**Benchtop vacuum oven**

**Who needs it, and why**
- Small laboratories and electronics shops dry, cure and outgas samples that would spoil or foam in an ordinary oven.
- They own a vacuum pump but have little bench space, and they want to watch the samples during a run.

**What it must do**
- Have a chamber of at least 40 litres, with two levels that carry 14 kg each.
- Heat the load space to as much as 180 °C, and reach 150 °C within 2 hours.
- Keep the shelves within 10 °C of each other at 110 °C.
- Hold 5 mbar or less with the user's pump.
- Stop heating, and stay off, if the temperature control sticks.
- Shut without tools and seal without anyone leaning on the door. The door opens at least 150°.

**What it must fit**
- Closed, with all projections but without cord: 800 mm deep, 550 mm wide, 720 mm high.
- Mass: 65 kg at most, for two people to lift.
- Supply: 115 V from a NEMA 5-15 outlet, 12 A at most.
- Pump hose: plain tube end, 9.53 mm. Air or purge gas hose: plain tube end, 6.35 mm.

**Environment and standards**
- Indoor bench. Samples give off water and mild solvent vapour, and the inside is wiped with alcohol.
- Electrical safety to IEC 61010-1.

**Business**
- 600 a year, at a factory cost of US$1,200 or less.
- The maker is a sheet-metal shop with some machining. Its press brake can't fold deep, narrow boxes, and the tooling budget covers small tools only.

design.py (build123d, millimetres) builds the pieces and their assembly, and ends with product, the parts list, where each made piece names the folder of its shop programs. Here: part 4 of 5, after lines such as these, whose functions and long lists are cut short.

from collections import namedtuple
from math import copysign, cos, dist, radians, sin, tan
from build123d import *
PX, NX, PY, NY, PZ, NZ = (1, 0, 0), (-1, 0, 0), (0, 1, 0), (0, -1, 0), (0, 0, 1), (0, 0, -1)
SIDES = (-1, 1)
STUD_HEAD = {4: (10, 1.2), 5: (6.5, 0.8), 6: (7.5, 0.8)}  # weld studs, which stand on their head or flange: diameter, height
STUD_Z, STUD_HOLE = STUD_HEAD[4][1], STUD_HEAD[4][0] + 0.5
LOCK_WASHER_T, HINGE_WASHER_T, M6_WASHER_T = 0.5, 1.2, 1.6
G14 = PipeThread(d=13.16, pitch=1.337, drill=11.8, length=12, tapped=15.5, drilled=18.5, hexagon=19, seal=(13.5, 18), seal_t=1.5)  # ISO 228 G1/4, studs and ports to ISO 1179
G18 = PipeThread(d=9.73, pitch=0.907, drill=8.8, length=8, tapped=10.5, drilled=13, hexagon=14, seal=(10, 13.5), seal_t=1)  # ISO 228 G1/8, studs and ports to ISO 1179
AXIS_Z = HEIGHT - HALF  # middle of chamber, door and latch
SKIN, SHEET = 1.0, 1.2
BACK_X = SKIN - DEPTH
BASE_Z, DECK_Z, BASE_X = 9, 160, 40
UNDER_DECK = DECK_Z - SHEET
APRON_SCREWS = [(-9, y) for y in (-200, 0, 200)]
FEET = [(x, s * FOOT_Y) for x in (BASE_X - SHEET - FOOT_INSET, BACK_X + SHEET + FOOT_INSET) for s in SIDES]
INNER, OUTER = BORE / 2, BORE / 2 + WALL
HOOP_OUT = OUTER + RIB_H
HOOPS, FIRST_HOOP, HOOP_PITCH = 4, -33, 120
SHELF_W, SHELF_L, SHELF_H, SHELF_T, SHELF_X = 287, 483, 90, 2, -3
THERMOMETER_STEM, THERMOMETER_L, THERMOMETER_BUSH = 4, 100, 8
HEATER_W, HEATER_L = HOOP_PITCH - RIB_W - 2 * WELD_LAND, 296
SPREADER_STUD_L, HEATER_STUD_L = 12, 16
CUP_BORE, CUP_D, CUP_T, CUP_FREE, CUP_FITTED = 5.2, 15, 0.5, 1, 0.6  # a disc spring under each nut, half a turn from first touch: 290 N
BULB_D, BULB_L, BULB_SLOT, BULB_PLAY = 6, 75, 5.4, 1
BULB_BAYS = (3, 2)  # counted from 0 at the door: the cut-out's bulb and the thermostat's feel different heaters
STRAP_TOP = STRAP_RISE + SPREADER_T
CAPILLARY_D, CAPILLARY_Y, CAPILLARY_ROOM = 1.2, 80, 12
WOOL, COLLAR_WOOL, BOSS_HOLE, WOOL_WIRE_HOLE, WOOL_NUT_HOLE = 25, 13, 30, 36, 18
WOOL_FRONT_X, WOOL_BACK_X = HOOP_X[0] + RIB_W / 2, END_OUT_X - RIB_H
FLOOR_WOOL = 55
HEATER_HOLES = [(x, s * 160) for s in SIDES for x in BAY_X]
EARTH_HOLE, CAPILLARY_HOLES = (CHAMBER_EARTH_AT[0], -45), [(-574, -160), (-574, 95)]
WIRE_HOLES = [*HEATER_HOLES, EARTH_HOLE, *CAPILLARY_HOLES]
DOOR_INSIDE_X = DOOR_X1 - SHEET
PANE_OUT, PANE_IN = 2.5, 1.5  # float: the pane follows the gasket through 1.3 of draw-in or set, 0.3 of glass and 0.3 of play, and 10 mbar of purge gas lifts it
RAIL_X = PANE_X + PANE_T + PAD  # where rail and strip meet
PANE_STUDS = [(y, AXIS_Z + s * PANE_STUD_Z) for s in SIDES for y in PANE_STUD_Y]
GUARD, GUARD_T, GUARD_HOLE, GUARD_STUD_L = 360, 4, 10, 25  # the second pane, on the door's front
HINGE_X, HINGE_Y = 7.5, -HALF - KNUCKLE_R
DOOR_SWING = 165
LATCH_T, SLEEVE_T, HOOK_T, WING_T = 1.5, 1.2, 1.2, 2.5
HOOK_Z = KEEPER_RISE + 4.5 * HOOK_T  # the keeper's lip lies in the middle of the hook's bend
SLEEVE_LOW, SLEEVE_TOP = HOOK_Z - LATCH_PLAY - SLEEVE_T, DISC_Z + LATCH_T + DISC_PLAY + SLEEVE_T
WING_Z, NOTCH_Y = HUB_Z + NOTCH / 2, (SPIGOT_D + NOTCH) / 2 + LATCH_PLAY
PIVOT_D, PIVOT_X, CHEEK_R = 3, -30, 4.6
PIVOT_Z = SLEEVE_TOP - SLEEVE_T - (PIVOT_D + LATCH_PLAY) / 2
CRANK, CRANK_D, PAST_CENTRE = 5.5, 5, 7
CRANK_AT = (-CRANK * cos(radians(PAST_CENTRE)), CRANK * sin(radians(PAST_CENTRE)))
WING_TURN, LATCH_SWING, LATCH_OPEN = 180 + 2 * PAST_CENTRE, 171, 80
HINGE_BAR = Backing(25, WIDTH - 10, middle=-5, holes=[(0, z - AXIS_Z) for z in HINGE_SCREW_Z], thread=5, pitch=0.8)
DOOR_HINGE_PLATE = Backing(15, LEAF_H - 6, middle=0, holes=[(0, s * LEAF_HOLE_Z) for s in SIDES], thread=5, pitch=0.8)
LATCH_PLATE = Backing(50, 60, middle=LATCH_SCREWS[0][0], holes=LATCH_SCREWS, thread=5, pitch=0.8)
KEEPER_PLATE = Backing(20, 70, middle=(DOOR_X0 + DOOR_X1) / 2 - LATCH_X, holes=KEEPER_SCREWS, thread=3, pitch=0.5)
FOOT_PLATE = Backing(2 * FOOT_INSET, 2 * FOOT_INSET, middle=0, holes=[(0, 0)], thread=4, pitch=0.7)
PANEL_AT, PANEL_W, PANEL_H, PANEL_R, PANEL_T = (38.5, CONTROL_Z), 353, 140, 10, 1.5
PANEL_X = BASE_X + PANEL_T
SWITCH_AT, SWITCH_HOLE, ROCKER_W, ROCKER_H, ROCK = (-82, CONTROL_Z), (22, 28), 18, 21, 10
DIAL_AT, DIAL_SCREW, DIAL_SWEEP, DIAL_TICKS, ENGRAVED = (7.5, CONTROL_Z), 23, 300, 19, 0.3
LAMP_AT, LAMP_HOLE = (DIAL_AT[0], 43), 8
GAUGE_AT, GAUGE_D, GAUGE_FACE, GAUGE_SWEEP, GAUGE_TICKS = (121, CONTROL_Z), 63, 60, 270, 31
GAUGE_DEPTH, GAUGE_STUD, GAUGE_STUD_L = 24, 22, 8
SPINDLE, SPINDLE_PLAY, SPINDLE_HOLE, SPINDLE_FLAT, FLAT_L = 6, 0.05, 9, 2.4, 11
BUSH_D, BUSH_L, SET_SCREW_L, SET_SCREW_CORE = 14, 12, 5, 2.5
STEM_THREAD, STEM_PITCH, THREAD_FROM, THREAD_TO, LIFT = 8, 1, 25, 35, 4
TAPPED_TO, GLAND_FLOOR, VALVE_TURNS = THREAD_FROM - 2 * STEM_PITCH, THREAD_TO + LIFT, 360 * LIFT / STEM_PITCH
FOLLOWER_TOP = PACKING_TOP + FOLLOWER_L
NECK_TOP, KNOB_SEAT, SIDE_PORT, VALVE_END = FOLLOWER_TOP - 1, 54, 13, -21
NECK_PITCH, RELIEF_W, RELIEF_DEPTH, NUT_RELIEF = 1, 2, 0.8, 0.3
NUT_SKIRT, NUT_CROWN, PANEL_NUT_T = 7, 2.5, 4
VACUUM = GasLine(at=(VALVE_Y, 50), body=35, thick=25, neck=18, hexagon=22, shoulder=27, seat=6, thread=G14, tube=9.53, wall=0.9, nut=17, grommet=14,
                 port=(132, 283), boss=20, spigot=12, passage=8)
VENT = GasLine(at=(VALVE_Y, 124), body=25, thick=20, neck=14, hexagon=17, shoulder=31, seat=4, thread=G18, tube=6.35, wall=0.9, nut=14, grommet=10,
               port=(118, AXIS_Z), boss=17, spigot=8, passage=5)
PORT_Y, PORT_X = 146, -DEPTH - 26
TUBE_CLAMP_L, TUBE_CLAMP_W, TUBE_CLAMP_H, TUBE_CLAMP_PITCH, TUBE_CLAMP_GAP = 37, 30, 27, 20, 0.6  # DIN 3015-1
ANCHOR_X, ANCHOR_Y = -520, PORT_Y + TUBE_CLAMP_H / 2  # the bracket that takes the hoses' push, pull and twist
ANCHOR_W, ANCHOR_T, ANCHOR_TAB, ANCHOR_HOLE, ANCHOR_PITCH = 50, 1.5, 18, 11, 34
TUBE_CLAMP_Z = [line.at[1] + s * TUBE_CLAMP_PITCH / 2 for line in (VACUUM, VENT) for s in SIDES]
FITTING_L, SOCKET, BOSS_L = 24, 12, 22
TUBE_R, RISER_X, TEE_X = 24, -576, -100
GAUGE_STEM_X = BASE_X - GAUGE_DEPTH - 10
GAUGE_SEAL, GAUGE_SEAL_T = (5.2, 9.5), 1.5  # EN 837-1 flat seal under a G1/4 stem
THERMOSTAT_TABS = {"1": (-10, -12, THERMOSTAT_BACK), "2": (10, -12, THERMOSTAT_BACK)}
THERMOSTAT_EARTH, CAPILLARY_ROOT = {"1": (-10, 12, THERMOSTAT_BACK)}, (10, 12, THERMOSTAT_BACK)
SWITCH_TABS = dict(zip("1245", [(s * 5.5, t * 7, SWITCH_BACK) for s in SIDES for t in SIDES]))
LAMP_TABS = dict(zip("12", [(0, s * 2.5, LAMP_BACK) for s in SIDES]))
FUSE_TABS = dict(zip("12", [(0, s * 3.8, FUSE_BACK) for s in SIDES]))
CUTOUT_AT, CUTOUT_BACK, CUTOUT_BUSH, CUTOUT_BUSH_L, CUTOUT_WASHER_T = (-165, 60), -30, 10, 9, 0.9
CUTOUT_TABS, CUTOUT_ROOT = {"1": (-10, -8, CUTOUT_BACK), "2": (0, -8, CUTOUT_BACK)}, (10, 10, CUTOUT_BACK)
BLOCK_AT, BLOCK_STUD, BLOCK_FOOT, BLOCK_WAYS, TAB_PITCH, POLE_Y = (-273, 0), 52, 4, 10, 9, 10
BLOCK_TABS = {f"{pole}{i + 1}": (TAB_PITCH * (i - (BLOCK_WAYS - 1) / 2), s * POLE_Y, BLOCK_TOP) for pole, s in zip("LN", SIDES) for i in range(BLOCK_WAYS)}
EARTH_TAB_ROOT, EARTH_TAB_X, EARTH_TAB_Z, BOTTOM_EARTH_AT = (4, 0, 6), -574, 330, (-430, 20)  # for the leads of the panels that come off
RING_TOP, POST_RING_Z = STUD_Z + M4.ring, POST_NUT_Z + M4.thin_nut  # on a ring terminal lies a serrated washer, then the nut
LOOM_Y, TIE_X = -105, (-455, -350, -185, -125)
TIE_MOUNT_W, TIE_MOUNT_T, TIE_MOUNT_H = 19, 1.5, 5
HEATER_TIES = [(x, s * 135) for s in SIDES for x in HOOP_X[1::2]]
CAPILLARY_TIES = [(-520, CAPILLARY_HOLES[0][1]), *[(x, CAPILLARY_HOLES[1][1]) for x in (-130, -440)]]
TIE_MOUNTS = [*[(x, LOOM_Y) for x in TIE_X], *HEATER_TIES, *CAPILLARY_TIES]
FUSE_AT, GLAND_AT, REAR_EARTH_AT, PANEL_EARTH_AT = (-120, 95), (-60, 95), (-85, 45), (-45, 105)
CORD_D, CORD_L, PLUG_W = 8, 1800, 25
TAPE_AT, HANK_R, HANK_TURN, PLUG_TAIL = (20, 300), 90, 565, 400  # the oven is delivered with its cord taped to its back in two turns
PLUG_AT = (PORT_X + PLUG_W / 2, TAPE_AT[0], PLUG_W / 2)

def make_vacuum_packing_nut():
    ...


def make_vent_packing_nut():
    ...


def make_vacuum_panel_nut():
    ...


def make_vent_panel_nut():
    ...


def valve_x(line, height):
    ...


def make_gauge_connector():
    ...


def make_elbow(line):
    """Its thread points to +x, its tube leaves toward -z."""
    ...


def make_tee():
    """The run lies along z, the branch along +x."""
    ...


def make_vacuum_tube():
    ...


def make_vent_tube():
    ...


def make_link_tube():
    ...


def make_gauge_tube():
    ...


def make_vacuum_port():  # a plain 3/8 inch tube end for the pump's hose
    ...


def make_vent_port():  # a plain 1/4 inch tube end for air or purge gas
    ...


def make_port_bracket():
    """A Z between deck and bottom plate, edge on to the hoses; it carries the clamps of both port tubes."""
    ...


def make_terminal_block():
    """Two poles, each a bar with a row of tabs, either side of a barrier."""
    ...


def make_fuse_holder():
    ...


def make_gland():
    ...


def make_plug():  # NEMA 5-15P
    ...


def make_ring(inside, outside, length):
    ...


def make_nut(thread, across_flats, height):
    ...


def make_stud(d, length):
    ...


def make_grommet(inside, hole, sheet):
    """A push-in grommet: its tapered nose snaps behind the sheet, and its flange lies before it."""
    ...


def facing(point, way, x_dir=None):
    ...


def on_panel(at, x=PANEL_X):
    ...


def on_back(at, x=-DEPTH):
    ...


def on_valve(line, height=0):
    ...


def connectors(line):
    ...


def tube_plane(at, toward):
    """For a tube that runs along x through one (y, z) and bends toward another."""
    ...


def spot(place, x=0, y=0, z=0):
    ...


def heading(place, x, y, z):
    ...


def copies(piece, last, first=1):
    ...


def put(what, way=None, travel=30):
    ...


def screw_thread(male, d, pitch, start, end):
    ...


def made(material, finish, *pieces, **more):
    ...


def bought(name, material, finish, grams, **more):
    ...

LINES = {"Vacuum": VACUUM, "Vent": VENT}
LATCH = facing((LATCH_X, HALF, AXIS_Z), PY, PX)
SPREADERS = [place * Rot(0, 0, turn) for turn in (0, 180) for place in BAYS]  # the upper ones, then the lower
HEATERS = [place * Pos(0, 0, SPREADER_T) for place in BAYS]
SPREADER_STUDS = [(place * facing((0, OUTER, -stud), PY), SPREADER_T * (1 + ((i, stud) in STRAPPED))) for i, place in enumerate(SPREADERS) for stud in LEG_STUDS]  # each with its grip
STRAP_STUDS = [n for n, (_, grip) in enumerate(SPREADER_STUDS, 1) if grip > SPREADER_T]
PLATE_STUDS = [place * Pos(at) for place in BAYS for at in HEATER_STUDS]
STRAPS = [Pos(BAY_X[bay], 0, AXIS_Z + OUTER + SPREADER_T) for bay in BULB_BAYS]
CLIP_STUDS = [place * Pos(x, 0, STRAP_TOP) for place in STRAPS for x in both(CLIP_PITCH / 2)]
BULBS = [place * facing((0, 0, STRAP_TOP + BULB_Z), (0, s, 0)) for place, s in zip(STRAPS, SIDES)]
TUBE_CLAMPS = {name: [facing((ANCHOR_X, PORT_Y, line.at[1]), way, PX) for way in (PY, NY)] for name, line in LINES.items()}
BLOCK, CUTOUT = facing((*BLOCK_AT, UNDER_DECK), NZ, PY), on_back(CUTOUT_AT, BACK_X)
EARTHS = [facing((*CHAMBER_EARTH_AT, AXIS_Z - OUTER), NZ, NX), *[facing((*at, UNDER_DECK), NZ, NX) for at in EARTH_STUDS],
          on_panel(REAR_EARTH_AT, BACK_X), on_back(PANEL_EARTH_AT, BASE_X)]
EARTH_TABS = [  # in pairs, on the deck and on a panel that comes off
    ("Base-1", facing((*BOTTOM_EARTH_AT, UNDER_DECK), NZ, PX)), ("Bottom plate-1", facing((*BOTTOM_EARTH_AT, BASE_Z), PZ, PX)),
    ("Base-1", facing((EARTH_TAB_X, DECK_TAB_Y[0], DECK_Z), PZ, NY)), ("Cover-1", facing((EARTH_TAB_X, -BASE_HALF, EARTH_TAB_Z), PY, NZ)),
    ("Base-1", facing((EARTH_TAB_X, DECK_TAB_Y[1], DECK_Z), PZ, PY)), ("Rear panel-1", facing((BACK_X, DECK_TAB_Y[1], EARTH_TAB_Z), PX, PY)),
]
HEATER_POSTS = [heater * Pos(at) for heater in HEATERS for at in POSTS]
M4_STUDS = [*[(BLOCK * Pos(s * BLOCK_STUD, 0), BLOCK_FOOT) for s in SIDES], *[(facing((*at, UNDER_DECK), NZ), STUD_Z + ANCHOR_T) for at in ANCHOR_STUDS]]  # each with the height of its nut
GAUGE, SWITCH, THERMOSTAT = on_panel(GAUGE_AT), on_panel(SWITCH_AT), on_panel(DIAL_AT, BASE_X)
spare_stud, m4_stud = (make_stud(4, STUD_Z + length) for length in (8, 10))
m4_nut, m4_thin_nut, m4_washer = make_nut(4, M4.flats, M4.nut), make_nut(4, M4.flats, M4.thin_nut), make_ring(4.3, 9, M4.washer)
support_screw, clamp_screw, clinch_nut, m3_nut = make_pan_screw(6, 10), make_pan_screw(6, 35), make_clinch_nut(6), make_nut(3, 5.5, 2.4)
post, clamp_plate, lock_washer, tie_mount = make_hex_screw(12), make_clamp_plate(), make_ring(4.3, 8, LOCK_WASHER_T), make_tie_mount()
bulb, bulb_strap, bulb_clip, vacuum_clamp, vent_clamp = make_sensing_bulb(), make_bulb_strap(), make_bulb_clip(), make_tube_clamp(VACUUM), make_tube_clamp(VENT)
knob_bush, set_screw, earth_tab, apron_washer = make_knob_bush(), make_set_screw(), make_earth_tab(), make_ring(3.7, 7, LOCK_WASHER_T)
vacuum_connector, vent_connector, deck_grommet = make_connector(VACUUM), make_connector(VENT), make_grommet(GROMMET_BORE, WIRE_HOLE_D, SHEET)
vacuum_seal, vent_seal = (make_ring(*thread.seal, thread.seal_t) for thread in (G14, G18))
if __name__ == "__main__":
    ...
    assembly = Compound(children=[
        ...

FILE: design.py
        on_valve(VACUUM, FOLLOWER_TOP) * make_vacuum_packing_nut(),  # Vacuum packing nut-1
        on_valve(VENT, FOLLOWER_TOP) * make_vent_packing_nut(),  # Vent packing nut-1
        on_panel(VACUUM.at) * make_vacuum_panel_nut(),  # Vacuum panel nut-1
        on_panel(VENT.at) * make_vent_panel_nut(),  # Vent panel nut-1
        *[place * vacuum_connector for place in connectors(VACUUM)],  # Vacuum connector
        *[place * vent_connector for place in connectors(VENT)],  # Vent connector
        *[place * Pos(0, 0, -G14.seal_t) * vacuum_seal for place in connectors(VACUUM)],  # Vacuum seal
        *[place * Pos(0, 0, -G18.seal_t) * vent_seal for place in connectors(VENT)],  # Vent seal
        on_panel((PORT_Y, VACUUM.at[1]), valve_x(VACUUM, SIDE_PORT)) * make_elbow(VACUUM),  # Vacuum elbow-1
        on_panel((PORT_Y, VENT.at[1]), valve_x(VENT, SIDE_PORT)) * make_elbow(VENT),  # Vent elbow-1
        on_back(GAUGE_AT, GAUGE_STEM_X - G14.length) * make_gauge_connector(),  # Gauge connector-1
        on_back(GAUGE_AT, GAUGE_STEM_X - G14.length) * make_ring(*GAUGE_SEAL, GAUGE_SEAL_T),  # Gauge seal-1
        tube_plane(VENT.at, GAUGE_AT) * facing((TEE_X, 0, 0), PX, PY) * make_tee(),  # Tee-1
        tube_plane(VACUUM.at, VACUUM.port) * make_vacuum_tube(),  # Vacuum tube-1
        tube_plane(VENT.at, VENT.port) * make_vent_tube(),  # Vent tube-1
        tube_plane(VENT.at, GAUGE_AT) * make_gauge_tube(),  # Gauge tube-1
        Pos(0, *VENT.at) * make_link_tube(),  # Link tube-1
        Pos(0, PORT_Y, VACUUM.at[1]) * make_vacuum_port(),  # Vacuum port-1
        Pos(0, PORT_Y, VENT.at[1]) * make_vent_port(),  # Vent port-1
        on_back((PORT_Y, VACUUM.at[1]), BACK_X) * make_grommet(VACUUM.tube, VACUUM.grommet, SKIN),  # Vacuum grommet-1
        on_back((PORT_Y, VENT.at[1]), BACK_X) * make_grommet(VENT.tube, VENT.grommet, SKIN),  # Vent grommet-1
        Location() * make_port_bracket(),  # Port bracket-1
        *[facing((ANCHOR_X, ANCHOR_Y + ANCHOR_T, z), PY) * clinch_nut for z in TUBE_CLAMP_Z],  # Bracket nut
        *[place * vacuum_clamp for place in TUBE_CLAMPS["Vacuum"]],  # Vacuum clamp
        *[place * vent_clamp for place in TUBE_CLAMPS["Vent"]],  # Vent clamp
        *[facing((ANCHOR_X, ANCHOR_Y - TUBE_CLAMP_H, z), NY) * clamp_screw for z in TUBE_CLAMP_Z],  # Clamp screw

        *[Pos(x, y, UNDER_DECK) * deck_grommet for x, y in WIRE_HOLES],  # Deck grommet
        *[facing((x, y, UNDER_DECK), NZ, PX) * tie_mount for x, y in TIE_MOUNTS],  # Tie mount
        *[place * m4_stud for place in EARTHS[:-1]],  # Earth stud
        EARTHS[-1] * make_stud(4, STUD_Z + 10),  # Panel earth stud-1
        *[place * Pos(0, 0, RING_TOP) * lock_washer for place in EARTHS],  # Lock washer
        *[place * Pos(0, 0, RING_TOP + LOCK_WASHER_T) * m4_nut for place in EARTHS],  # Earth nut
        *[place * earth_tab for _, place in EARTH_TABS],  # Earth tab
        BLOCK * make_terminal_block(),  # Terminal block-1
        on_back(FUSE_AT) * make_fuse_holder(),  # Fuse holder-1
        on_panel(FUSE_AT, BACK_X) * make_nut(12, 18, 6),  # Fuse nut-1
        on_back(GLAND_AT) * make_gland(),  # Cord gland-1
        on_panel(GLAND_AT, BACK_X) * make_nut(16, 24, 8),  # Gland nut-1
        Pos(PLUG_AT) * Rot(0, 0, 180) * make_plug(),  # Plug-1
    ])

    GREY, STEEL, BLACK = "#96989c paint", "stainless steel", "black plastic"
    BRASS, S304, S303 = "brass C360", "stainless steel 304", "stainless steel 303"
    GAUGE_NAME = "Bourdon vacuum gauge 63 mm, 0 to 30 inHg, G1/4 back, panel mount"
    SWITCH_NAME = "two-pole rocker switch 16 A 250 V, snap-in 22 x 28"
    THERMOSTAT_NAME = "capillary thermostat 30 to 250 C, 16 A 250 V"
    WOOL_NAME = "glass wool slab 24 kg/m3, 450 C, die-cut"

    def backing(piece, plate):
        return made("mild steel S235", GREY, piece, threads=[screw_thread(False, plate.thread, plate.pitch, [*at, 0], [*at, plate.thread]) for at in plate.holes])

    def carrier(stud):
        """The half of the chamber that a stud in that place is welded to."""
        return "Chamber half-1" if stud.position.Z < AXIS_Z else "Chamber half-2"

    def weld_stud(name, d, pitch, height, grams):
        return bought(name, S304, STEEL, grams, threads=[screw_thread(True, d, pitch, STUD_HEAD[d][1], height)])

    def line_pieces(name, line):
        pipe, half, inch = line.thread, line.body / 2, "3/8 inch tube x G1/4" if line is VACUUM else "1/4 inch tube x G1/8"
        deep, reach = pipe.tapped, line.at[0] - half - PORT_Y
        return {
            **made(S304, STEEL, f"{name} boss", threads=[screw_thread(False, pipe.d, pipe.pitch, BOSS_L, BOSS_L - deep)]),
            **made(BRASS, "brass", f"{name} valve body", threads=[
                screw_thread(True, line.neck, NECK_PITCH, line.shoulder + RELIEF_W, NECK_TOP),
                screw_thread(False, STEM_THREAD, STEM_PITCH, GLAND_FLOOR, TAPPED_TO),
                screw_thread(False, pipe.d, pipe.pitch, VALVE_END, VALVE_END + deep),
                screw_thread(False, pipe.d, pipe.pitch, [-half, 0, SIDE_PORT], [deep - half, 0, SIDE_PORT])]),
            **made(BRASS, "brass", f"{name} packing nut", threads=[screw_thread(False, line.neck, NECK_PITCH, -NUT_SKIRT, -RELIEF_W)]),
            **made(BRASS, "brass", f"{name} panel nut", threads=[screw_thread(False, line.neck, NECK_PITCH, 0, PANEL_NUT_T)]),
            **made(S304, STEEL, f"{name} tube", f"{name} port"),
            f"{name} connector": bought(f"compression connector {inch}", "stainless steel 316", STEEL, 2 * line.nut,
                                        threads=[screw_thread(True, pipe.d, pipe.pitch, 0, -pipe.length)]),
            f"{name} seal": bought(f"copper sealing washer DIN7603 A {pipe.seal[0]} x {pipe.seal[1]} x {pipe.seal_t}", "copper", "copper", 1.5 if line is VACUUM else 0.6),
            f"{name} elbow": bought(f"positionable compression elbow {inch}, with lock nut and FKM seal", "brass", "brass", 3 * line.nut,
                                    threads=[screw_thread(True, pipe.d, pipe.pitch, [reach, 0, 0], [reach + pipe.length, 0, 0])]),
            f"{name} clamp": bought(f"half of a tube clamp DIN3015-1 for {line.tube} tube", "PA6", BLACK, 8),
            f"{name} grommet": bought(f"push-in grommet for {line.tube} tube", "rubber EPDM", "black rubber", 1),
        }

    def valve_steps(name, n):
        return [
            {"group": f"{name} valve", "steps": [put(f"{name} valve body-1"), put(f"{name} elbow-1", NY), put(f"{name} port-1", NX, 50), put(f"{name} seal-1", NX), put(f"{name} connector-1", NX),
                                                 put(f"Valve stem-{n}", PX, 60), put(f"Gland washer-{n}", PX), put(f"Packing-{n}", PX), put(f"Gland follower-{n}", PX)]},
            put(f"@{name} valve", NX, 70), put(f"{name} panel nut-1", PX, 50), put(f"{name} packing nut-1", PX, 40)]

    def heater_steps(n, place):
        """A heater is built face down on the bench: the posts are drawn tight before the tails are welded to them. It is flash-tested, and goes onto the chamber as a unit."""
        def own(piece):
            return copies(piece, 2 * n, 2 * n - 1)

        out, inward = heading(place, *PZ), heading(place, *NZ)
        back = [put(f"Clamp plate-{n}"), *[put(layer, out) for layer in (f"Heater bridge-{n}", own("Rivet washer"), own("Bridge rivet"))],
                put(own("Terminal post"), inward), put(own("Post washer"), out), put(own("Post nut"), out)]
        winding = [put(own("Heater former")), put(own("Cold tail"), out), {"put": [f"Heater element-{n}"], "in_place": "wound"}]
        layers = (f"Cover mica-{n}", f"@winding {n}", f"Heater frame-{n}", f"Heater mica-{n}", own("Heater rivet"))
        unit = [*back, {"group": f"winding {n}", "steps": winding}, *[put(layer, inward) for layer in layers]]
        return [{"group": f"heater {n}", "steps": unit}, put(f"@heater {n}", out, 50)]

    def on_legs(piece, later=()):
        """The first half of the copies comes from above, the rest from below."""
        half = len(SPREADER_STUDS) // 2
        return [put([f"{piece}-{n}" for n in range(first, first + half) if n not in later], way) for first, way in ((1, PZ), (half + 1, NZ))]

    def on_sides(piece, count, travel=30):
        """The first half of the copies comes from the hinge side, the rest from the latch side."""
        return [put(copies(piece, count // 2), NY, travel), put(copies(piece, count, count // 2 + 1), PY, travel)]

    def knob_steps(name, n):
        return [{"group": f"{name} knob", "steps": [put(f"Knob bush-{n}"), put(f"{name} knob-1", PX)]}, put(f"@{name} knob", PX), put(f"Set screw-{n}", NZ, 18)]

    def spades(on, place, roots, size=6.3):
        """Push-on terminals on tabs that stand along the z of that place; each is crimped on after its wire is threaded."""
        middle = [sum(root[i] for root in roots.values()) / len(roots) for i in range(3)]
        return {"on": on, "by": f"spade {size}", "at": spot(place, *middle), "out": heading(place, 0, 0, 1 if middle[2] > 0 else -1),
                "pins": {pin: spot(place, *root) for pin, root in roots.items()}, "fitted_in_place": True}

    def ring(stud, out):
        on = f"Earth stud-{stud}" if stud < len(EARTHS) else "Panel earth stud-1"
        return {"on": on, "by": "ring M4", "at": spot(EARTHS[stud - 1], z=STUD_Z), "out": out, "row": heading(EARTHS[stud - 1], *PZ), "fitted_in_place": True}

    def earth_spade(n):
        place = EARTH_TABS[n - 1][1]
        return {"on": f"Earth tab-{n}", "by": "spade 6.3", "at": spot(place, *EARTH_TAB_ROOT), "out": heading(place, *PX), "row": heading(place, *PY)}

    def block_spades(*ways):
        return spades("Terminal block-1", BLOCK, {f"{pole}{way}": BLOCK_TABS[f"{pole}{way}"] for pole in "LN" for way in ways})

    def wire(net, start, end, colour, amps=0):
        return [net, start, end, f"AWG16 PTFE {colour}", amps]

    def hot_wire(net, start, end, colour, amps=0):
        return [net, start, end, f"AWG16 mica glass nickel 450 C {colour}", amps]

    def tie(at, d):
        """A cable tie round a bundle of that size, on the mount in that place under the deck."""
        return {"tie": f"Tie mount-{TIE_MOUNTS.index(at) + 1}", "at": [*at, UNDER_DECK - TIE_MOUNT_H - d / 2], "along": PX}

    def heater_harness(name, s):
        """The leads of one side's heaters; each pair rises through its own grommet."""
        first, ties = HOOPS * (s > 0), [at for at in HEATER_TIES if s * at[1] > 0]
        numbers = range(first + 1, first + HOOPS + 1)
        ends = {"block": block_spades(*[n + 2 for n in numbers])}
        holds = {"root": {"at": [BLOCK_AT[0], s * 70, 70], "along": [0, s, 0]}, "front": tie(ties[0], 5), "rear": tie(ties[1], 5)}
        runs, wires = [["block", 95, "root"], ["root", 175, "front"], ["root", 175, "rear"]], []
        for n, (start, length) in zip(numbers, (("front", 105), ("root", 175), ("root", 175), ("rear", 105))):
            hole = HEATER_HOLES[n - 1]
            holds[f"fork{n}"] = {"at": [*hole, DECK_Z + 15], "along": PZ}
            runs.append([start, length, [*hole, UNDER_DECK - 12], f"fork{n}"])
            for post, (net, colour) in enumerate((("L heat", "brown"), ("N on", "white")), 2 * n - 1):
                place, end = HEATER_POSTS[post - 1], f"heater{n}{net[0]}"
                ends[end] = {"on": f"Terminal post-{post}", "by": HOT_RING, "at": spot(place, z=POST_RING_Z), "out": NZ, "row": heading(place, *PZ), "fitted_in_place": True}
                runs.append([f"fork{n}", 100, end])
                wires.append(hot_wire(net, f"block.{net[0]}{n + 2}", f"{end}.1", colour, HEATER_AMPS))
        return {"name": name, "after": "Support screw-1", "ends": ends, "holds": holds, "runs": runs, "wires": wires}

    def capillary(name, head, bulb, n, run, **holds):
        """From its last tie it rises through the deck and behind the wool, and runs over the chamber to its strap. The tape is of glass cloth."""
        place, hole, s = BULBS[n], CAPILLARY_HOLES[n], SIDES[n]
        x, y, r = place.position.X, s * CAPILLARY_Y, CAPILLARY_D / 2
        back, top = WOOL_BACK_X - WOOL - r, AXIS_Z + HOOP_OUT + 2
        holds |= {"back": {"by": "tape", "on": "Back wool-1", "at": [back, y, AXIS_Z + INNER], "along": PZ},
                  "strap": {"by": "tape", "on": f"Bulb strap-{n + 1}", "at": spot(STRAPS[n], 0, s * (BULB_L / 2 + 20), STRAP_TOP + r), "along": [0, -s, 0]}}
        way = [[*hole, UNDER_DECK - 15], [*hole, DECK_Z + 40], "back", round(x - back + 60), [back + 15, y, top], [x - HEATER_W / 2, y, top], "strap", 20]
        return {"name": f"{name} capillary", "after": "Plug-1", "holds": holds, "runs": [["head", *run, *way, "bulb"]],
                "ends": {"head": {"on": f"{name}-1", "by": "lead", **head}, "bulb": {"on": bulb, "by": "lead", "at": spot(place, z=BULB_L / 2), "out": heading(place, *PZ)}},
                "cables": [{"kind": f"brown copper capillary hose {CAPILLARY_D}x0.4", "d": CAPILLARY_D, "from": "head", "to": "bulb"}]}

    def hank(angle):
        """A point of the coiled cord, whose turns pass side by side under the tape."""
        return spot(on_back(TAPE_AT), HANK_R * sin(radians(angle)), HANK_R * (cos(radians(angle)) - 1) - (CORD_D + 1) * angle / 360, CORD_D / 2)

    def turn_of_cord(n):
        return HANK_TURN, *map(hank, range(360 * n - 330, 360 * n, 30)), f"tape{n}"

    HEATER_AMPS, OVEN_AMPS, HOT_RING = 1.1, 8.7, "ring M4 bare nickel"
    MAINS = {
        "name": "Mains", "after": "Plug-1",
        "ends": {
            "plug": {"on": "Plug-1", "by": "mould", "at": PLUG_AT, "out": PY},
            "cord": {"by": "strip", "at": [BACK_X + 30, *GLAND_AT], "along": PX},
            "neutral": {"by": "splice", "at": [-455, -85, 85], "along": PX},
            "earth": ring(2, NX),
            "fuse": spades("Fuse holder-1", on_back(FUSE_AT), FUSE_TABS, 4.8),
            "switch": spades("Switch case-1", SWITCH, SWITCH_TABS),
            "thermostat": spades("Thermostat-1", THERMOSTAT, THERMOSTAT_TABS),
            "cutout": spades("Cutout-1", CUTOUT, CUTOUT_TABS),
            "block": block_spades(1, 2),
            "lamp": spades("Lamp-1", on_panel(LAMP_AT), LAMP_TABS, 2.8),
        },
        "holds": {
            "gland": {"by": "Cord gland-1", "at": spot(on_back(GLAND_AT), z=10), "along": PX},
            **{f"tie{i + 1}": tie((x, LOOM_Y), 6) for i, x in enumerate(TIE_X)},
            **{f"tape{n}": {"by": "tape", "on": "Rear panel-1", "at": hank(360 * n), "along": NY, "after": "@back"} for n in range(3)},
            "inlet": {"at": [-500, -85, 110], "along": PX},
            "middle": {"at": [BLOCK_AT[0], LOOM_Y, 140], "along": PX},
            "front": {"at": [-65, -50, 80], "along": PY},
        },
        "runs": [
            ["plug", PLUG_TAIL, "tape0", *turn_of_cord(1), *turn_of_cord(2), CORD_L - PLUG_TAIL - 2 * HANK_TURN, "gland", 41, "cord"],
            {"via": ["cord", 75, "inlet"], "cover": "sleeve"},
            {"via": ["inlet", 240, [-445, -115, 75], [-480, -140, 55], [-510, -130, 105], "tie1"], "cover": "sleeve"},
            ["tie1", 108, "tie2", 85, "middle", 95, "tie3", 62, "tie4", 120, "front", 90, "thermostat"],
            ["inlet", 70, "fuse"], ["inlet", 55, "neutral"], ["inlet", 260, [-470, -55, 55], [-540, -30, 90], "earth"], ["front", 90, "switch"], ["front", 115, "lamp"],
            ["inlet", 120, "cutout"], ["middle", 85, "block"],
        ],
        "cables": [{"kind": "3x1.5 mains cord", "d": CORD_D, "from": "plug", "to": "cord",
                    "cores": [["L", "1", "1", "black", OVEN_AMPS], ["N", "2", "2", "white", OVEN_AMPS], ["PE", "3", "3", "green-yellow", 0]]}],
        "wires": [
            ["L", "cord.1", "fuse.1", "1.5 mm2 black", OVEN_AMPS], ["N", "cord.2", "neutral.1", "1.5 mm2 white", OVEN_AMPS], ["PE", "cord.3", "earth.1", "1.5 mm2 green-yellow"],
            wire("N", "neutral.1", "switch.4", "white", OVEN_AMPS),
            wire("L fused", "fuse.2", "switch.1", "black", OVEN_AMPS), wire("L on", "switch.2", "thermostat.1", "black", OVEN_AMPS),
            wire("L call", "thermostat.2", "cutout.1", "red", OVEN_AMPS), wire("L heat", "cutout.2", "block.L1", "red", OVEN_AMPS),
            wire("N on", "switch.5", "block.N1", "white", OVEN_AMPS),
            ["L heat", "block.L2", "lamp.1", "AWG18 PTFE red", 0.01], ["N on", "block.N2", "lamp.2", "AWG18 PTFE white", 0.01],
        ],
    }
    EARTH_LEADS = [
        {"name": f"{name} earth", "after": "Plug-1", "ends": {"deck": deck, "far": far}, "runs": [["deck", *way, "far"]], "wires": [wire("PE", "deck.1", "far.1", "green-yellow")]}
        for name, deck, *way, far in (("Thermostat", ring(4, PX), 105, spades("Thermostat-1", THERMOSTAT, THERMOSTAT_EARTH)),
                                      ("Service panel", ring(5, NX), 330, [-550, 25, 100], [-500, 30, 50], [-500, -30, 30], [-570, -45, 35], ring(7, PY)),
                                      ("Control panel", ring(6, PX), 100, ring(8, PZ)), ("Bottom plate", earth_spade(1), 300, earth_spade(2)),
                                      ("Cover", earth_spade(3), 215, {**earth_spade(4), "after": "Cover screw-8"}), ("Rear panel", earth_spade(5), 260, earth_spade(6)))]
    CHAMBER_EARTH = {"name": "Chamber earth", "after": "Support screw-1", "ends": {"deck": ring(3, PX), "chamber": {**ring(1, NY), "by": HOT_RING, "after": "Earth stud-1"}},
                     "runs": [["deck", 210, [*EARTH_HOLE, UNDER_DECK - 12], [*EARTH_HOLE, DECK_Z + FLOOR_WOOL], "chamber"]], "wires": [hot_wire("PE", "deck.1", "chamber.1", "green-yellow")]}
    CAPILLARIES = [
        capillary("Cutout", {"at": spot(CUTOUT, *CUTOUT_ROOT), "out": PX}, "Cutout bulb-1", 0, [280, [-445, -180, 110], "rear", 470], rear={**tie(CAPILLARY_TIES[0], 2), "along": NX}),
        capillary("Thermostat", {"at": spot(THERMOSTAT, *CAPILLARY_ROOT), "out": NX}, "Sensing bulb-1", 1, [180, "front", 320, "rear", 550],
                  front=tie(CAPILLARY_TIES[1], 2), rear=tie(CAPILLARY_TIES[2], 2))]

    HOOP_SIDES = [copies("Hoop channel", HOOPS * (i + 1), HOOPS * i + 1) for i in range(4)]  # top, hinge side, underside, latch side

    product = {
        "name": "Benchtop vacuum oven, 47 L, 115 V",
        "yearly": 600,
        "pieces": {
            **made("steel DC01", GREY, "Base", "Cover", "Cover side", "Apron", "Rear panel", "Service panel", "Bottom plate", "Door pan", "Door return"),
            **made("galvanised steel DX51D", "zinc steel", "Port bracket"),
            **backing("Hinge bar", HINGE_BAR), **backing("Door hinge plate", DOOR_HINGE_PLATE), **backing("Foot plate", FOOT_PLATE),
            **backing("Latch plate", LATCH_PLATE), **backing("Keeper plate", KEEPER_PLATE),
            **made(S304, STEEL, "Front support", "Rear support", "Chamber half", "Chamber back", "Hoop channel", "Back rib", "Clamp plate", "Pressure bar"),
            **made(S304, STEEL, "Pane rail", "Rail strip", "Gauge clamp", "Thermometer bracket"),
            **made(S304, STEEL, "Hinge leaf", "Latch base", "Latch sleeve", "Latch hook", "Latch disc", "Latch wing", "Keeper", "Gauge tube", "Link tube"),
            **made(S303, STEEL, "Hinge pin", "Latch hub", "Guard spacer"),
            **made(S304, STEEL, "Crank pin", set=True),
            **made(S304, STEEL, "Lacing wire", flexible=True),
            **made("stainless spring steel 301", STEEL, "Bulb clip", flexible=True),
            **made("stainless spring steel 301", STEEL, "Pane spring"),
            **made("mica sheet", "#b9b2a0 plastic", "Heater mica", "Cover mica", "Heater frame", "Heater former"),
            **made("ceramic steatite", "#e9e4d6 plastic", "Heater bridge"),
            **made("nickel alloy 200", STEEL, "Cold tail"),
            **made("silicone", "#e2571e plastic", "Gasket"),
            **made("silicone", "#a9b0ae plastic", "Edge pad"),
            **made("aluminium 1050-H14", "aluminium", "Heat spreader", "Bulb strap"),
            **made("aluminium 5052-H32", "aluminium", "Shelf", "Dial cap"),
            **made("aluminium 5052-H32", "#141416 paint", "Control panel"),
            **made("bakelite", BLACK, "Vacuum knob", "Vent knob", "Dial knob"),
            **made(BRASS, "brass", "Gland washer", "Gland follower", "Pane spacer"),
            **made(BRASS, "brass", "Knob bush", threads=[screw_thread(False, 3, 0.5, [0, -BUSH_D / 2, BUSH_L / 2], [0, -SPINDLE / 2, BUSH_L / 2])]),
            **made(S303, STEEL, "Valve stem", threads=[screw_thread(True, STEM_THREAD, STEM_PITCH, THREAD_FROM, THREAD_TO)]),
            **made("PTFE", "white plastic", "Packing"),
            **line_pieces("Vacuum", VACUUM),
            **line_pieces("Vent", VENT),
            **{piece: {"bought": "TAPPING 3.5x9.5"} for piece in ("Cover screw", "Apron screw", "Rear screw", "Bottom screw")},
            **{piece: {"bought": name} for piece, name in {
                "Foot screw": "ISO7045 M4x10", "Support screw": "ISO7045 M6x10", "Deck nut": "CLINCH M6", "Gauge nut": "ISO4032 M4",
                "Clamp screw": "ISO7045 M6x35", "Bracket nut": "CLINCH M6", "Cutout nut": "ISO4035 M10x1",
                "Panel screw": "TAPPING 4.2x9.5", "Set screw": "ISO4026 M3x5", "Fuse nut": "ISO4035 M12x1", "Gland nut": "ISO4035 M16x1.5", "Cord gland": "GLAND M16"}.items()},
            **{piece: {"bought": name, "material": S304, "finish": STEEL} for piece, name in {
                "Support washer": "ISO7089 M6", "Stud nut": "ISO4032 M4", "Spare nut": "ISO4032 M4", "Earth nut": "ISO4032 M4", "Shelf nut": "ISO4032 M3", "Thermometer nut": "ISO4035 M8",
                "Shelf screw": "ISO7045 M3x6", "Terminal post": "ISO4017 M4x12", "Post washer": "ISO7089 M4", "Post nut": "ISO4035 M4", "Terminal nut": "ISO4032 M4",
                "Hinge screw": "ISO7045 M5x10", "Long hinge screw": "ISO7045 M5x30", "Latch screw": "ISO7045 M5x8", "Clip stud": "STUD M4x10", "Clip nut": "ISO4032 M4", "Rivet washer": "ISO7089 M3",
                "Keeper screw": "ISO7045 M3x6", "Thermostat screw": "ISO7045 M3x6", "Pivot rivet": "RIVET 3x40"}.items()},
            **{piece: weld_stud(f"projection weld stud M4x{length} with flat head", 4, 0.7, STUD_Z + length, grams)
               for piece, length, grams in (("Spare stud", 8, 1.4), ("Weld stud", 10, 1.6), ("Earth stud", 10, 1.6))},
            "Panel earth stud": {**weld_stud("AlMg3 weld stud M4x10 with flat head", 4, 0.7, STUD_Z + 10, 0.6), "material": "aluminium 5052-H32", "finish": "aluminium"},
            **{piece: bought("serrated lock washer DIN6798 A 4.3", "stainless spring steel 301", STEEL, 0.1) for piece in ("Lock washer", "Terminal washer", "Clip washer")},
            "Earth tab": bought("weld-on earth tab 6.3 x 0.8, angled", S304, STEEL, 1.4),
            "Apron washer": bought("serrated lock washer DIN6798 A 3.7", "stainless spring steel 301", STEEL, 0.1),
            "Cutout washer": bought("serrated lock washer DIN6798 A 10.5", "stainless spring steel 301", STEEL, 1.1),
            "Latch washer": bought("serrated lock washer DIN6798 A 5.3", "stainless spring steel 301", STEEL, 0.2),
            **{piece: bought("all-metal flange lock nut DIN6927 M5", S304, STEEL, 1.9, threads=[screw_thread(False, 5, 0.8, 0, 6.2)]) for piece in ("Pane nut", "Guard nut", "Spreader nut", "Heater nut")},
            **{piece: weld_stud(f"weld stud ISO13918 PT M5x{length}", 5, 0.8, length, grams)
               for piece, length, grams in (("Spreader stud", SPREADER_STUD_L, 1.8), ("Heater stud", HEATER_STUD_L, 2.3))},
            **{piece: bought(f"disc spring washer {CUP_BORE} x {CUP_D} x {CUP_T}, 17-7PH, 350 C", "stainless spring steel 301", STEEL, 0.6, flexible=True)
               for piece in ("Spreader washer", "Heater washer")},
            "Heater rivet": bought("tubular rivet DIN7340 A 3 x 0.3 x 5", S304, STEEL, 0.15, set=True),
            "Bridge rivet": bought("tubular rivet DIN7340 A 3 x 0.3 x 10", S304, STEEL, 0.25, set=True),
            "Pane stud": weld_stud("weld stud ISO13918 PT M5x20", 5, 0.8, 20, 2.9),
            "Guard stud": weld_stud(f"weld stud ISO13918 PT M5x{GUARD_STUD_L}", 5, 0.8, GUARD_STUD_L, 3.6),

            "Support stud": weld_stud("weld stud ISO13918 PT M6x20", 6, 1, 20, 3.9),
            "Support nut": bought("all-metal lock nut DIN980 V M6", S304, STEEL, 2.5, threads=[screw_thread(False, 6, 1, 0, 6)]),
            **{piece: bought("large washer ISO7093 M5", S304, STEEL, 1.5) for piece in ("Hinge washer", "Guard washer")},
            "Screw cap": bought("silicone push-on cap for M5, 10 x 12", "silicone", "black rubber", 0.8),
            "Thermal washer": bought("steatite washer 8 x 16 x 3", "ceramic steatite", "white plastic", 1.4),
            "Wave washer": bought("wave spring washer 17.4 x 24 x 0.25", "stainless spring steel 301", STEEL, 0.5, flexible=True),
            "Grooved pin": bought("round head grooved pin ISO8746 3x10", S303, STEEL, 0.7),
            "Foot": bought("screw-on rubber foot 20 x 9 with moulded-in steel washer", "rubber", "black rubber", 2.5),
            "Pane": bought("tempered glass pane 348 x 348 x 12.7, edges ground to size within 1, thickness within 0.3", "glass", "clear", 3840),
            "Guard pane": bought("tempered glass pane 360 x 360 x 4 with four holes of 10, hard heat-reflecting coating on its back", "glass", "clear", 1290),
            "Guard grommet": bought("silicone push-in grommet 7 x 10 for a 4 mm pane", "silicone", "black rubber", 0.6),
            "Heater element": bought("NiCr 80/20 heating ribbon 0.4 x 0.1, 3.8 m, 106 ohm, 115 V 125 W", "nichrome", STEEL, 1.3, flexible=True),
            "Sensing bulb": bought("thermostat's sensing bulb 6 x 75 on its capillary", "copper", "copper", 10),
            "Cutout bulb": bought("cut-out's sensing bulb 6 x 75 on its capillary", "copper", "copper", 10),
            "Cutout": bought("capillary thermal cut-out 280 C, manual reset, fail-safe, 16 A 250 V", "steel DC01", "zinc steel", 60,
                             threads=[screw_thread(True, CUTOUT_BUSH, 1, 0, CUTOUT_BUSH_L)]),
            "Thermometer": bought("bimetal dial thermometer 0 to 250 C, dial 45, stem 4 x 100, M8, vented case", S304, STEEL, 35,
                                  threads=[screw_thread(True, THERMOMETER_BUSH, 1.25, 0, -THERMOMETER_BUSH)]),
            **{piece: bought(f"{WOOL_NAME}, {size}", "glass wool", "#d9c56b paint", grams) for piece, size, grams in (
                ("Front floor wool", "325 x 379 x 55", 153), ("Rear floor wool", "124 x 379 x 55", 59), ("Side wool", "519 x 449 x 25, foil outside", 140),
                ("Top wool", "519 x 429 x 25, foil outside", 135), ("Back wool", "305 x 473 x 25, foil outside", 87), ("Port wool", "99 x 473 x 25, foil outside", 27),
                ("Ceiling pad", "83 x 379 x 33", 25), ("Notched pad", "83 x 358 x 19", 12), ("Back pad", "292 x 394 x 35", 76), ("Port pad", "86 x 394 x 35", 26),
                ("Bulb pad", "83 x 379 x 19", 9), ("Wool collar", "419 x 374 x 13", 19), ("Apron pad", "419 x 97 x 13", 13))},
            "Switch case": bought(SWITCH_NAME, "PA6", BLACK, 12),
            "Switch rocker": bought(SWITCH_NAME, "PC", "#12875a plastic", 2),
            "Lamp": bought("neon indicator lamp 125 V 0.2 W, snap-in 8 mm", "PC", "#10382a plastic", 3),
            "Thermostat": bought(THERMOSTAT_NAME, "steel DC01", "zinc steel", 70,
                                 threads=[screw_thread(False, 3, 0.5, [s * DIAL_SCREW, 0, 0], [s * DIAL_SCREW, 0, -2]) for s in SIDES]),
            "Thermostat spindle": bought(THERMOSTAT_NAME, "brass", "brass", 6),
            "Gauge case": bought(GAUGE_NAME, S304, "chrome", 120, threads=[
                screw_thread(True, G14.d, G14.pitch, GAUGE_STEM_X - PANEL_X, GAUGE_STEM_X - PANEL_X - G14.length),
                *[screw_thread(True, 4, 0.7, [0, s * GAUGE_STUD, -PANEL_T - GAUGE_DEPTH], [0, s * GAUGE_STUD, -PANEL_T - GAUGE_DEPTH - GAUGE_STUD_L]) for s in SIDES]]),
            "Gauge dial": bought(GAUGE_NAME, "aluminium 5052-H32", "white paint", 5),
            "Gauge pointer": bought(GAUGE_NAME, "aluminium 5052-H32", "black paint", 0.3),
            "Gauge window": bought(GAUGE_NAME, "PC", "clear", 7),
            "Bezel gasket": bought("EPDM foam ring 63 x 70 x 1.5", "foam", "black rubber", 0.2),
            "Gauge connector": bought("female compression connector 1/4 inch tube x G1/4", "brass", "brass", 42,
                                      threads=[screw_thread(False, G14.d, G14.pitch, GAUGE_SEAL_T - G14.length, GAUGE_SEAL_T)]),
            "Gauge seal": bought("copper flat seal EN837 for G1/4, 5.2 x 9.5 x 1.5", "copper", "copper", 0.7),
            "Tee": bought("compression union tee, 1/4 inch tube", "brass", "brass", 62),
            "Deck grommet": bought("silicone push-in grommet 10 x 16", "silicone", "black rubber", 1.4),
            "Tie mount": bought("self-adhesive cable tie mount 19 x 19", "PA6", "white plastic", 0.8),
            "Terminal block": bought(f"two-pole terminal block 25 A 250 V, 2 x {BLOCK_WAYS} tabs 6.3", "bakelite", BLACK, 65),
            "Fuse holder": bought("panel fuse holder with fuse 5 x 20 T10 A 250 V", "PBT-GF30", BLACK, 9, threads=[screw_thread(True, 12, 1, 0, -12)]),
            "Plug": bought("moulded mains plug NEMA 5-15P 125 V 15 A on its cord", "PVC", BLACK, 35),
        },
        "bodies": {
            "cabinet": [],
            "door": ["Door pan-1", *copies("Door return", 2), "Keeper-1", "Keeper plate-1", *copies("Keeper screw", 3), *copies("Door hinge plate", 2), *copies("Hinge leaf", 4, 3),
                     *copies("Hinge washer", 8, 5), *copies("Hinge screw", 6, 5), *copies("Long hinge screw", 2), *copies("Screw cap", 2), *copies("Spare stud", 4), *copies("Spare nut", 4),
                     *[copy for piece in ("stud", "spacer", "spring", "nut") for copy in copies(f"Pane {piece}", 6)],
                     "Guard pane-1", *[copy for piece in ("stud", "spacer", "grommet", "washer", "nut") for copy in copies(f"Guard {piece}", 4)]],
            "pane": ["Pane-1", *copies("Pane rail", 2), *copies("Rail strip", 2), *copies("Edge pad", 2)],
            "latch arm": ["Latch sleeve-1", "Wave washer-1"],
            "latch crank": ["Latch hub-1", "Latch disc-1", "Crank pin-1", "Grooved pin-1"],
            "latch hook": ["Latch hook-1"],
            "latch wing": ["Latch wing-1"],
            "vacuum stem": ["Valve stem-1", "Vacuum knob-1", "Knob bush-1", "Set screw-1"],
            "vent stem": ["Valve stem-2", "Vent knob-1", "Knob bush-2", "Set screw-2"],
            "dial": ["Thermostat spindle-1", "Dial knob-1", "Dial cap-1", "Knob bush-3", "Set screw-3"],
            "rocker": ["Switch rocker-1"],
            "pointer": ["Gauge pointer-1"],
        },
        "joins": [
            # TIG seams: the chamber's are tight from inside; hoops and ribs are stitched on, and welded solid round the chamber's corners.
            # One jig, hooked on the rim, holds the hoops for tacking and guides the stud gun, each within 0.5.
            ["Chamber half-2", "Chamber half-1", "weld"],
            *[[copy, "Chamber back-1", "weld"] for copy in (*copies("Chamber half", 2), *copies("Back rib", 2), "Vacuum boss-1", "Vent boss-1")],
            *[[copy, "Chamber half-2", "weld"] for copy in HOOP_SIDES[0] + HOOP_SIDES[1] + HOOP_SIDES[3]],
            *[[copy, "Chamber half-1", "weld"] for side in HOOP_SIDES[1:] for copy in side],
            *[[a, b, "weld"] for i in range(4) for a, b in zip(HOOP_SIDES[i - 1], HOOP_SIDES[i])],
            *[[copy, "Door pan-1", "weld"] for copy in copies("Door return", 2)],
            *[[copy, "Base-1", "weld"] for copy in copies("Foot plate", 4)],
            # stud welds
            *[["Base-1", copy, "weld"] for copy in copies("Weld stud", len(M4_STUDS))],
            *[[carrier(place), f"Spreader stud-{i + 1}", "weld"] for i, (place, _) in enumerate(SPREADER_STUDS)],
            *[[carrier(place), f"Heater stud-{i + 1}", "weld"] for i, place in enumerate(PLATE_STUDS)],
            *[[on, f"Earth stud-{i + 1}", "weld"] for i, on in enumerate(["Chamber half-1", *5 * ["Base-1"], "Service panel-1"])],
            ["Control panel-1", "Panel earth stud-1", "weld"], *[[on, f"Earth tab-{i + 1}", "weld"] for i, (on, _) in enumerate(EARTH_TABS)],
            *[[f"Support stud-{i + 1}", HOOP_SIDES[2][-(i // 2)], "weld"] for i in range(4)],
            *[["Door pan-1", copy, "weld"] for copy in copies("Pane stud", 6) + copies("Spare stud", 4) + copies("Guard stud", 4)],
            # plug welds into the tapped plates; spot welds on sheet and ribbon
            *[[copy, "Door pan-1", "weld"] for copy in ("Keeper plate-1", *copies("Door hinge plate", 2))],
            ["Hinge bar-1", "Cover-1", "weld"], ["Latch plate-1", "Cover side-1", "weld"], ["Cover side-1", "Cover-1", "weld"],
            *[[f"Rail strip-{i}", f"Pane rail-{i}", "weld"] for i in (1, 2)],
            *[[f"Cold tail-{i + 1}", copy, "weld"] for i in range(len(HEATER_POSTS)) for copy in (f"Heater element-{i // 2 + 1}", f"Terminal post-{i + 1}")],
            # without heat
            *[[copy, "Base-1", "press"] for copy in copies("Deck nut", 4)],
            *[[copy, "Port bracket-1", "press"] for copy in copies("Bracket nut", 4)],
            *[[copy, f"{name} port-1", "clamp"] for name in LINES for copy in copies(f"{name} clamp", 2)],
            *[[f"Clip stud-{i + 1}", f"Bulb strap-{i // 2 + 1}", "press"] for i in range(len(CLIP_STUDS))],
            *[[f"Hinge pin-{i}", f"Hinge leaf-{i}", "press"] for i in (1, 2)],
            *[[f"Screw cap-{i}", f"Long hinge screw-{i}", "press"] for i in (1, 2)],
            *[["Grooved pin-1", copy, "press"] for copy in ("Latch hub-1", "Latch disc-1")],
            ["Crank pin-1", "Latch hub-1", "stake"],
            *[["Gasket-1", copy, "clamp"] for copy in copies("Chamber half", 2)],  # its own legs grip the rim, and it pulls off by hand
            ["Shelf-1", "Chamber half-1", "rests"], ["Shelf-2", "Shelf-1", "rests"],
            *[[copy, "Base-1", "rests"] for copy in ("Front floor wool-1", "Rear floor wool-1", "Back wool-1", "Port wool-1", *copies("Side wool", 2))],
            *[["Top wool-1", copy, "rests"] for copy in HOOP_SIDES[0]],
            ["Wool collar-1", "Chamber half-2", "rests"],
            *[[f"Ceiling pad-{i % HOOPS + 1}", f"Heat spreader-{i + 1}", "rests"] for i in range(len(HEATERS)) if i % HOOPS not in BULB_BAYS],
            *[[f"Bulb pad-{i}", f"Bulb strap-{i}", "rests"] for i in (1, 2)],
            *[[f"Notched pad-{n}", f"{'Front' if n % HOOPS else 'Rear'} floor wool-1", "rests"] for n in range(1, len(HEATERS) + 1)],
            *[[copy, "Rear floor wool-1", "rests"] for copy in ("Back pad-1", "Port pad-1")],
            ["Apron pad-1", "Apron-1", "rests"],
            ["Lacing wire-1", "Front support-1", "tie"], ["Lacing wire-2", "Rear support-1", "tie"],
            *[[f"{name} knob-1", f"Knob bush-{i + 1}", "overmould"] for i, name in enumerate(("Vacuum", "Vent", "Dial"))],
            *[[f"Edge pad-{i}", f"Pane rail-{i}", "glue"] for i in (1, 2)],  # with silicone adhesive
            ["Dial cap-1", "Dial knob-1", "glue"], ["Gauge window-1", "Gauge case-1", "crimp"],
            *[[copy, "Base-1", "glue"] for copy in copies("Tie mount", len(TIE_MOUNTS))],
            *[[copy, "Base-1", "snap"] for copy in copies("Deck grommet", len(WIRE_HOLES))],
            *[[f"{name} grommet-1", "Service panel-1", "snap"] for name in LINES],
            *[[copy, "Guard pane-1", "snap"] for copy in copies("Guard grommet", 4)],
            ["Switch case-1", "Control panel-1", "snap"], ["Lamp-1", "Control panel-1", "snap"],
            # the nuts of the compression fittings swage ferrules onto the tubes, and can be undone
            *[[f"{piece}-1", fitting, "crimp"] for piece, fittings in {
                "Vacuum tube": copies("Vacuum connector", 2), "Vent tube": ["Tee-1", "Vent connector-2"], "Link tube": ["Tee-1", "Vent connector-1"],
                "Gauge tube": ["Tee-1", "Gauge connector-1"], "Vacuum port": ["Vacuum elbow-1"], "Vent port": ["Vent elbow-1"]}.items() for fitting in fittings],
        ],
        "joints": [
            {"name": "door", "type": "hinge", "on": "cabinet", "moves": "door", "at": [HINGE_X, HINGE_Y, AXIS_Z], "axis": NZ, "range": [0, DOOR_SWING],
             "after": {"wing turn": WING_TURN, "latch swing": LATCH_OPEN}, "lifts_off": True, "holds_by": ["Latch hook-1", "Keeper-1"]},  # held only when shut; open, it swings freely
            {"name": "pane float", "type": "slide", "on": "door", "moves": "pane", "at": [RAIL_X, 0, AXIS_Z], "axis": PX, "range": [-PANE_OUT, PANE_IN],
             "after": {"wing turn": WING_TURN, "latch swing": LATCH_OPEN, "door": 90}},
            {"name": "latch swing", "type": "hinge", "on": "cabinet", "moves": "latch arm", "at": spot(LATCH, PIVOT_X, 0, PIVOT_Z), "axis": PZ, "range": [0, LATCH_SWING],
             "after": {"wing turn": WING_TURN}, "holds_by": "hand"},
            {"name": "wing turn", "type": "hinge", "on": "latch arm", "moves": "latch crank", "at": spot(LATCH, z=SLEEVE_TOP), "axis": PY, "range": [0, WING_TURN],
             "holds_by": ["Wave washer-1", "Latch hub-1"]},  # shut, the pane's springs also hold the crank past centre
            {"name": "hook", "type": "slide", "on": "latch arm", "moves": "latch hook", "at": spot(LATCH, z=HOOK_Z), "axis": PX, "range": [-CRANK - CRANK_AT[0], CRANK - CRANK_AT[0]]},
            {"name": "wing fold", "type": "hinge", "on": "latch crank", "moves": "latch wing", "at": spot(LATCH, z=WING_Z), "axis": NZ, "range": [0, 180], "holds_by": "hand"},
            *[{"name": f"{name.lower()} valve", "type": "screw", "on": "cabinet", "moves": f"{name.lower()} stem", "at": spot(on_valve(line, THREAD_TO)), "axis": PX,
               "pitch": STEM_PITCH, "range": [0, VALVE_TURNS], "holds_by": [f"Packing-{i + 1}", f"Valve stem-{i + 1}"]} for i, (name, line) in enumerate(LINES.items())],
            {"name": "dial", "type": "hinge", "on": "cabinet", "moves": "dial", "at": spot(THERMOSTAT), "axis": NX, "range": [0, DIAL_SWEEP], "holds_by": ["Thermostat-1", "Thermostat spindle-1"]},
            {"name": "power switch", "type": "hinge", "on": "cabinet", "moves": "rocker", "at": spot(SWITCH), "axis": NY, "range": [0, 2 * ROCK], "holds_by": ["Switch case-1", "Switch rocker-1"]},
            {"name": "gauge", "type": "hinge", "on": "cabinet", "moves": "pointer", "at": spot(GAUGE), "axis": PX, "range": [0, GAUGE_SWEEP], "holds_by": "load"},
        ],
        "loops": [{"between": ["latch hook", "latch crank"], "type": "slot", "at": spot(LATCH, *CRANK_AT, HOOK_Z + HOOK_T / 2), "axis": PY, "along": PZ}],
        "followers": [{"joint": "pane float", "between": ["Pane-1", "Gasket-1"], "toward": -1}],  # the springs fold the lip and lay the pane on the bead; the vacuum draws it in 1.3
        "stops": [
            {"joint": "door", "at": DOOR_SWING, "between": ["Hinge screw-5", "Hinge screw-1"]},
            {"joint": "latch swing", "at": 0, "between": ["Latch sleeve-1", "Latch base-1"]},
            *[{"joint": f"{name.lower()} valve", "at": at, "between": [f"Valve stem-{i + 1}", copy]}
              for i, name in enumerate(LINES) for at, copy in ((0, f"{name} valve body-1"), (VALVE_TURNS, f"Gland washer-{i + 1}"))],
        ],
        "springs": [{"copy": f"Pane spring-{i + 1}", "from": ["door", [DOOR_INSIDE_X, *at]], "to": ["pane", [RAIL_X + SKIN, *at]]} for i, at in enumerate(PANE_STUDS)],
        # One supply: 115 V, 8.7 A, by the cord. Live runs through the 10 A fuse, the switch, the thermostat and the cut-out to the block;
        # eight 125 W mica heaters and the lamp hang in parallel on it; neutral returns through the switch's other pole.
        # The cord earths the base; chamber, thermostat, cover, bottom plate and the three panels each have a lead to it. Apron and cut-out are earthed by their
        # serrated washers, the door by its hinges. Both capillaries rise through the deck behind the wool, to bulbs on the chamber's ceiling.
        # The dial's 250 C there gives 210 C in the middle of the chamber; the cut-out opens at 280 C and stays open until its button at the back is pressed.
        # Mains loom, earth leads and the cut-out's capillary each have a loop that lets the service panel out by 150; the earths are the last to go taut.
        "harnesses": [MAINS, heater_harness("Hinge side heaters", -1), heater_harness("Latch side heaters", 1), CHAMBER_EARTH, *EARTH_LEADS, *CAPILLARIES],
        "drives": [],  # all is worked by hand
        "tools": [{"on": f"Shelf-{i}", "at": [SHELF_X - SHELF_L / 2, 0, AXIS_Z - INNER + i * SHELF_H], "payload_kg": 15.8} for i in (1, 2)],
        "carries": [{"on": [copy], "newtons": 155} for copy in copies("Shelf", 2)],
        "order": [
            put("Base-1"), put([*copies("Weld stud", 4), *copies("Earth stud", 6, 2), "Earth tab-1"], NZ), put(["Earth tab-3", "Earth tab-5"], PZ),
            *[{"put": copies("Deck nut", 4)[i::2], "path": [[0, 0, -10], [0, -60 * s, 0], [0, 0, -180]]} for i, s in enumerate(SIDES)],
            *[{"put": [f"Foot plate-{i + 1}"], "path": [[0, 0, 10], [copysign(10, -x), copysign(60, -y), 0], [0, 0, -50]]} for i, (x, y) in enumerate(FEET)],
            put(copies("Deck grommet", len(WIRE_HOLES) - 2), PZ), put("Terminal block-1", NZ), put(copies("Stud nut", 2) + copies("Tie mount", len(TIE_MOUNTS)), NZ),
            put(["Front floor wool-1", "Rear floor wool-1"], PZ, 120),
            {"group": "chamber", "steps": [
                {"group": "weldment", "steps": [
                    put("Chamber half-1"), put("Chamber half-2", PZ), put("Chamber back-1", NX), put(["Vacuum boss-1", "Vent boss-1"], NX), put(copies("Back rib", 2), NX),
                    *[put(side, way, 60) for side, way in zip(HOOP_SIDES, (PZ, NY, NZ, PY))],
                    put(copies("Support stud", 4) + ["Earth stud-1"], NZ), *on_legs("Spreader stud"), *on_sides("Heater stud", len(PLATE_STUDS))]},
                put("@weldment"),  # bare and with all its studs, it is ground, passivated and leak-tested
                *[{"put": copies("Heat spreader", i + HOOPS, i + 1), "path": [heading(SPREADERS[i], 0, 0, HEATER_STUD_L + 1), heading(SPREADERS[i], 0, HOOP_OUT, 0)]}
                  for i in range(0, len(SPREADERS), HOOPS)],
                *[step for n, place in enumerate(HEATERS, 1) for step in heater_steps(n, place)],
                *[step for piece in ("Pressure bar", "Heater washer", "Heater nut") for step in on_sides(piece, len(PLATE_STUDS))],
                *on_legs("Spreader washer", STRAP_STUDS), *on_legs("Spreader nut", STRAP_STUDS),
                *[step for n in (1, 2) for step in (
                    {"group": f"strap {n}", "steps": [put(f"Bulb strap-{n}"), put(copies("Clip stud", 2 * n, 2 * n - 1), NZ)]}, put(f"@strap {n}", PZ, 50))],
                *[put([f"Spreader {piece}-{n}" for n in STRAP_STUDS], PZ) for piece in ("washer", "nut")],
                put("Lock washer-1", NZ), put("Earth nut-1", NZ),
                put(["Vacuum seal-2", "Vent seal-2"], NX), put(["Vacuum connector-2", "Vent connector-2"], NX),
                put(copies("Thermal washer", 4), NZ), put(["Front support-1", "Rear support-1"], NZ),
                *[put(layer, NZ, 20) for layer in (copies("Thermal washer", 8, 5), copies("Support washer", 4), copies("Support nut", 4))]]},
            put("@chamber", PZ, 120), put(copies("Support screw", 4), PZ, 15), *on_sides("Terminal washer", len(HEATER_POSTS)), *on_sides("Terminal nut", len(HEATER_POSTS)),
            put("Wool collar-1", PX, 60), {"group": "apron", "steps": [put("Apron-1"), put("Apron pad-1", NX)]}, put("@apron", PX, 60),
            *[{"put": [f"Apron {piece}-{i + 1}"], "path": [[0, 0, -15], [0, copysign(60, -y), 0], [0, 0, -DECK_Z]]} for i, (_, y) in enumerate(APRON_SCREWS) for piece in ("washer", "screw")],
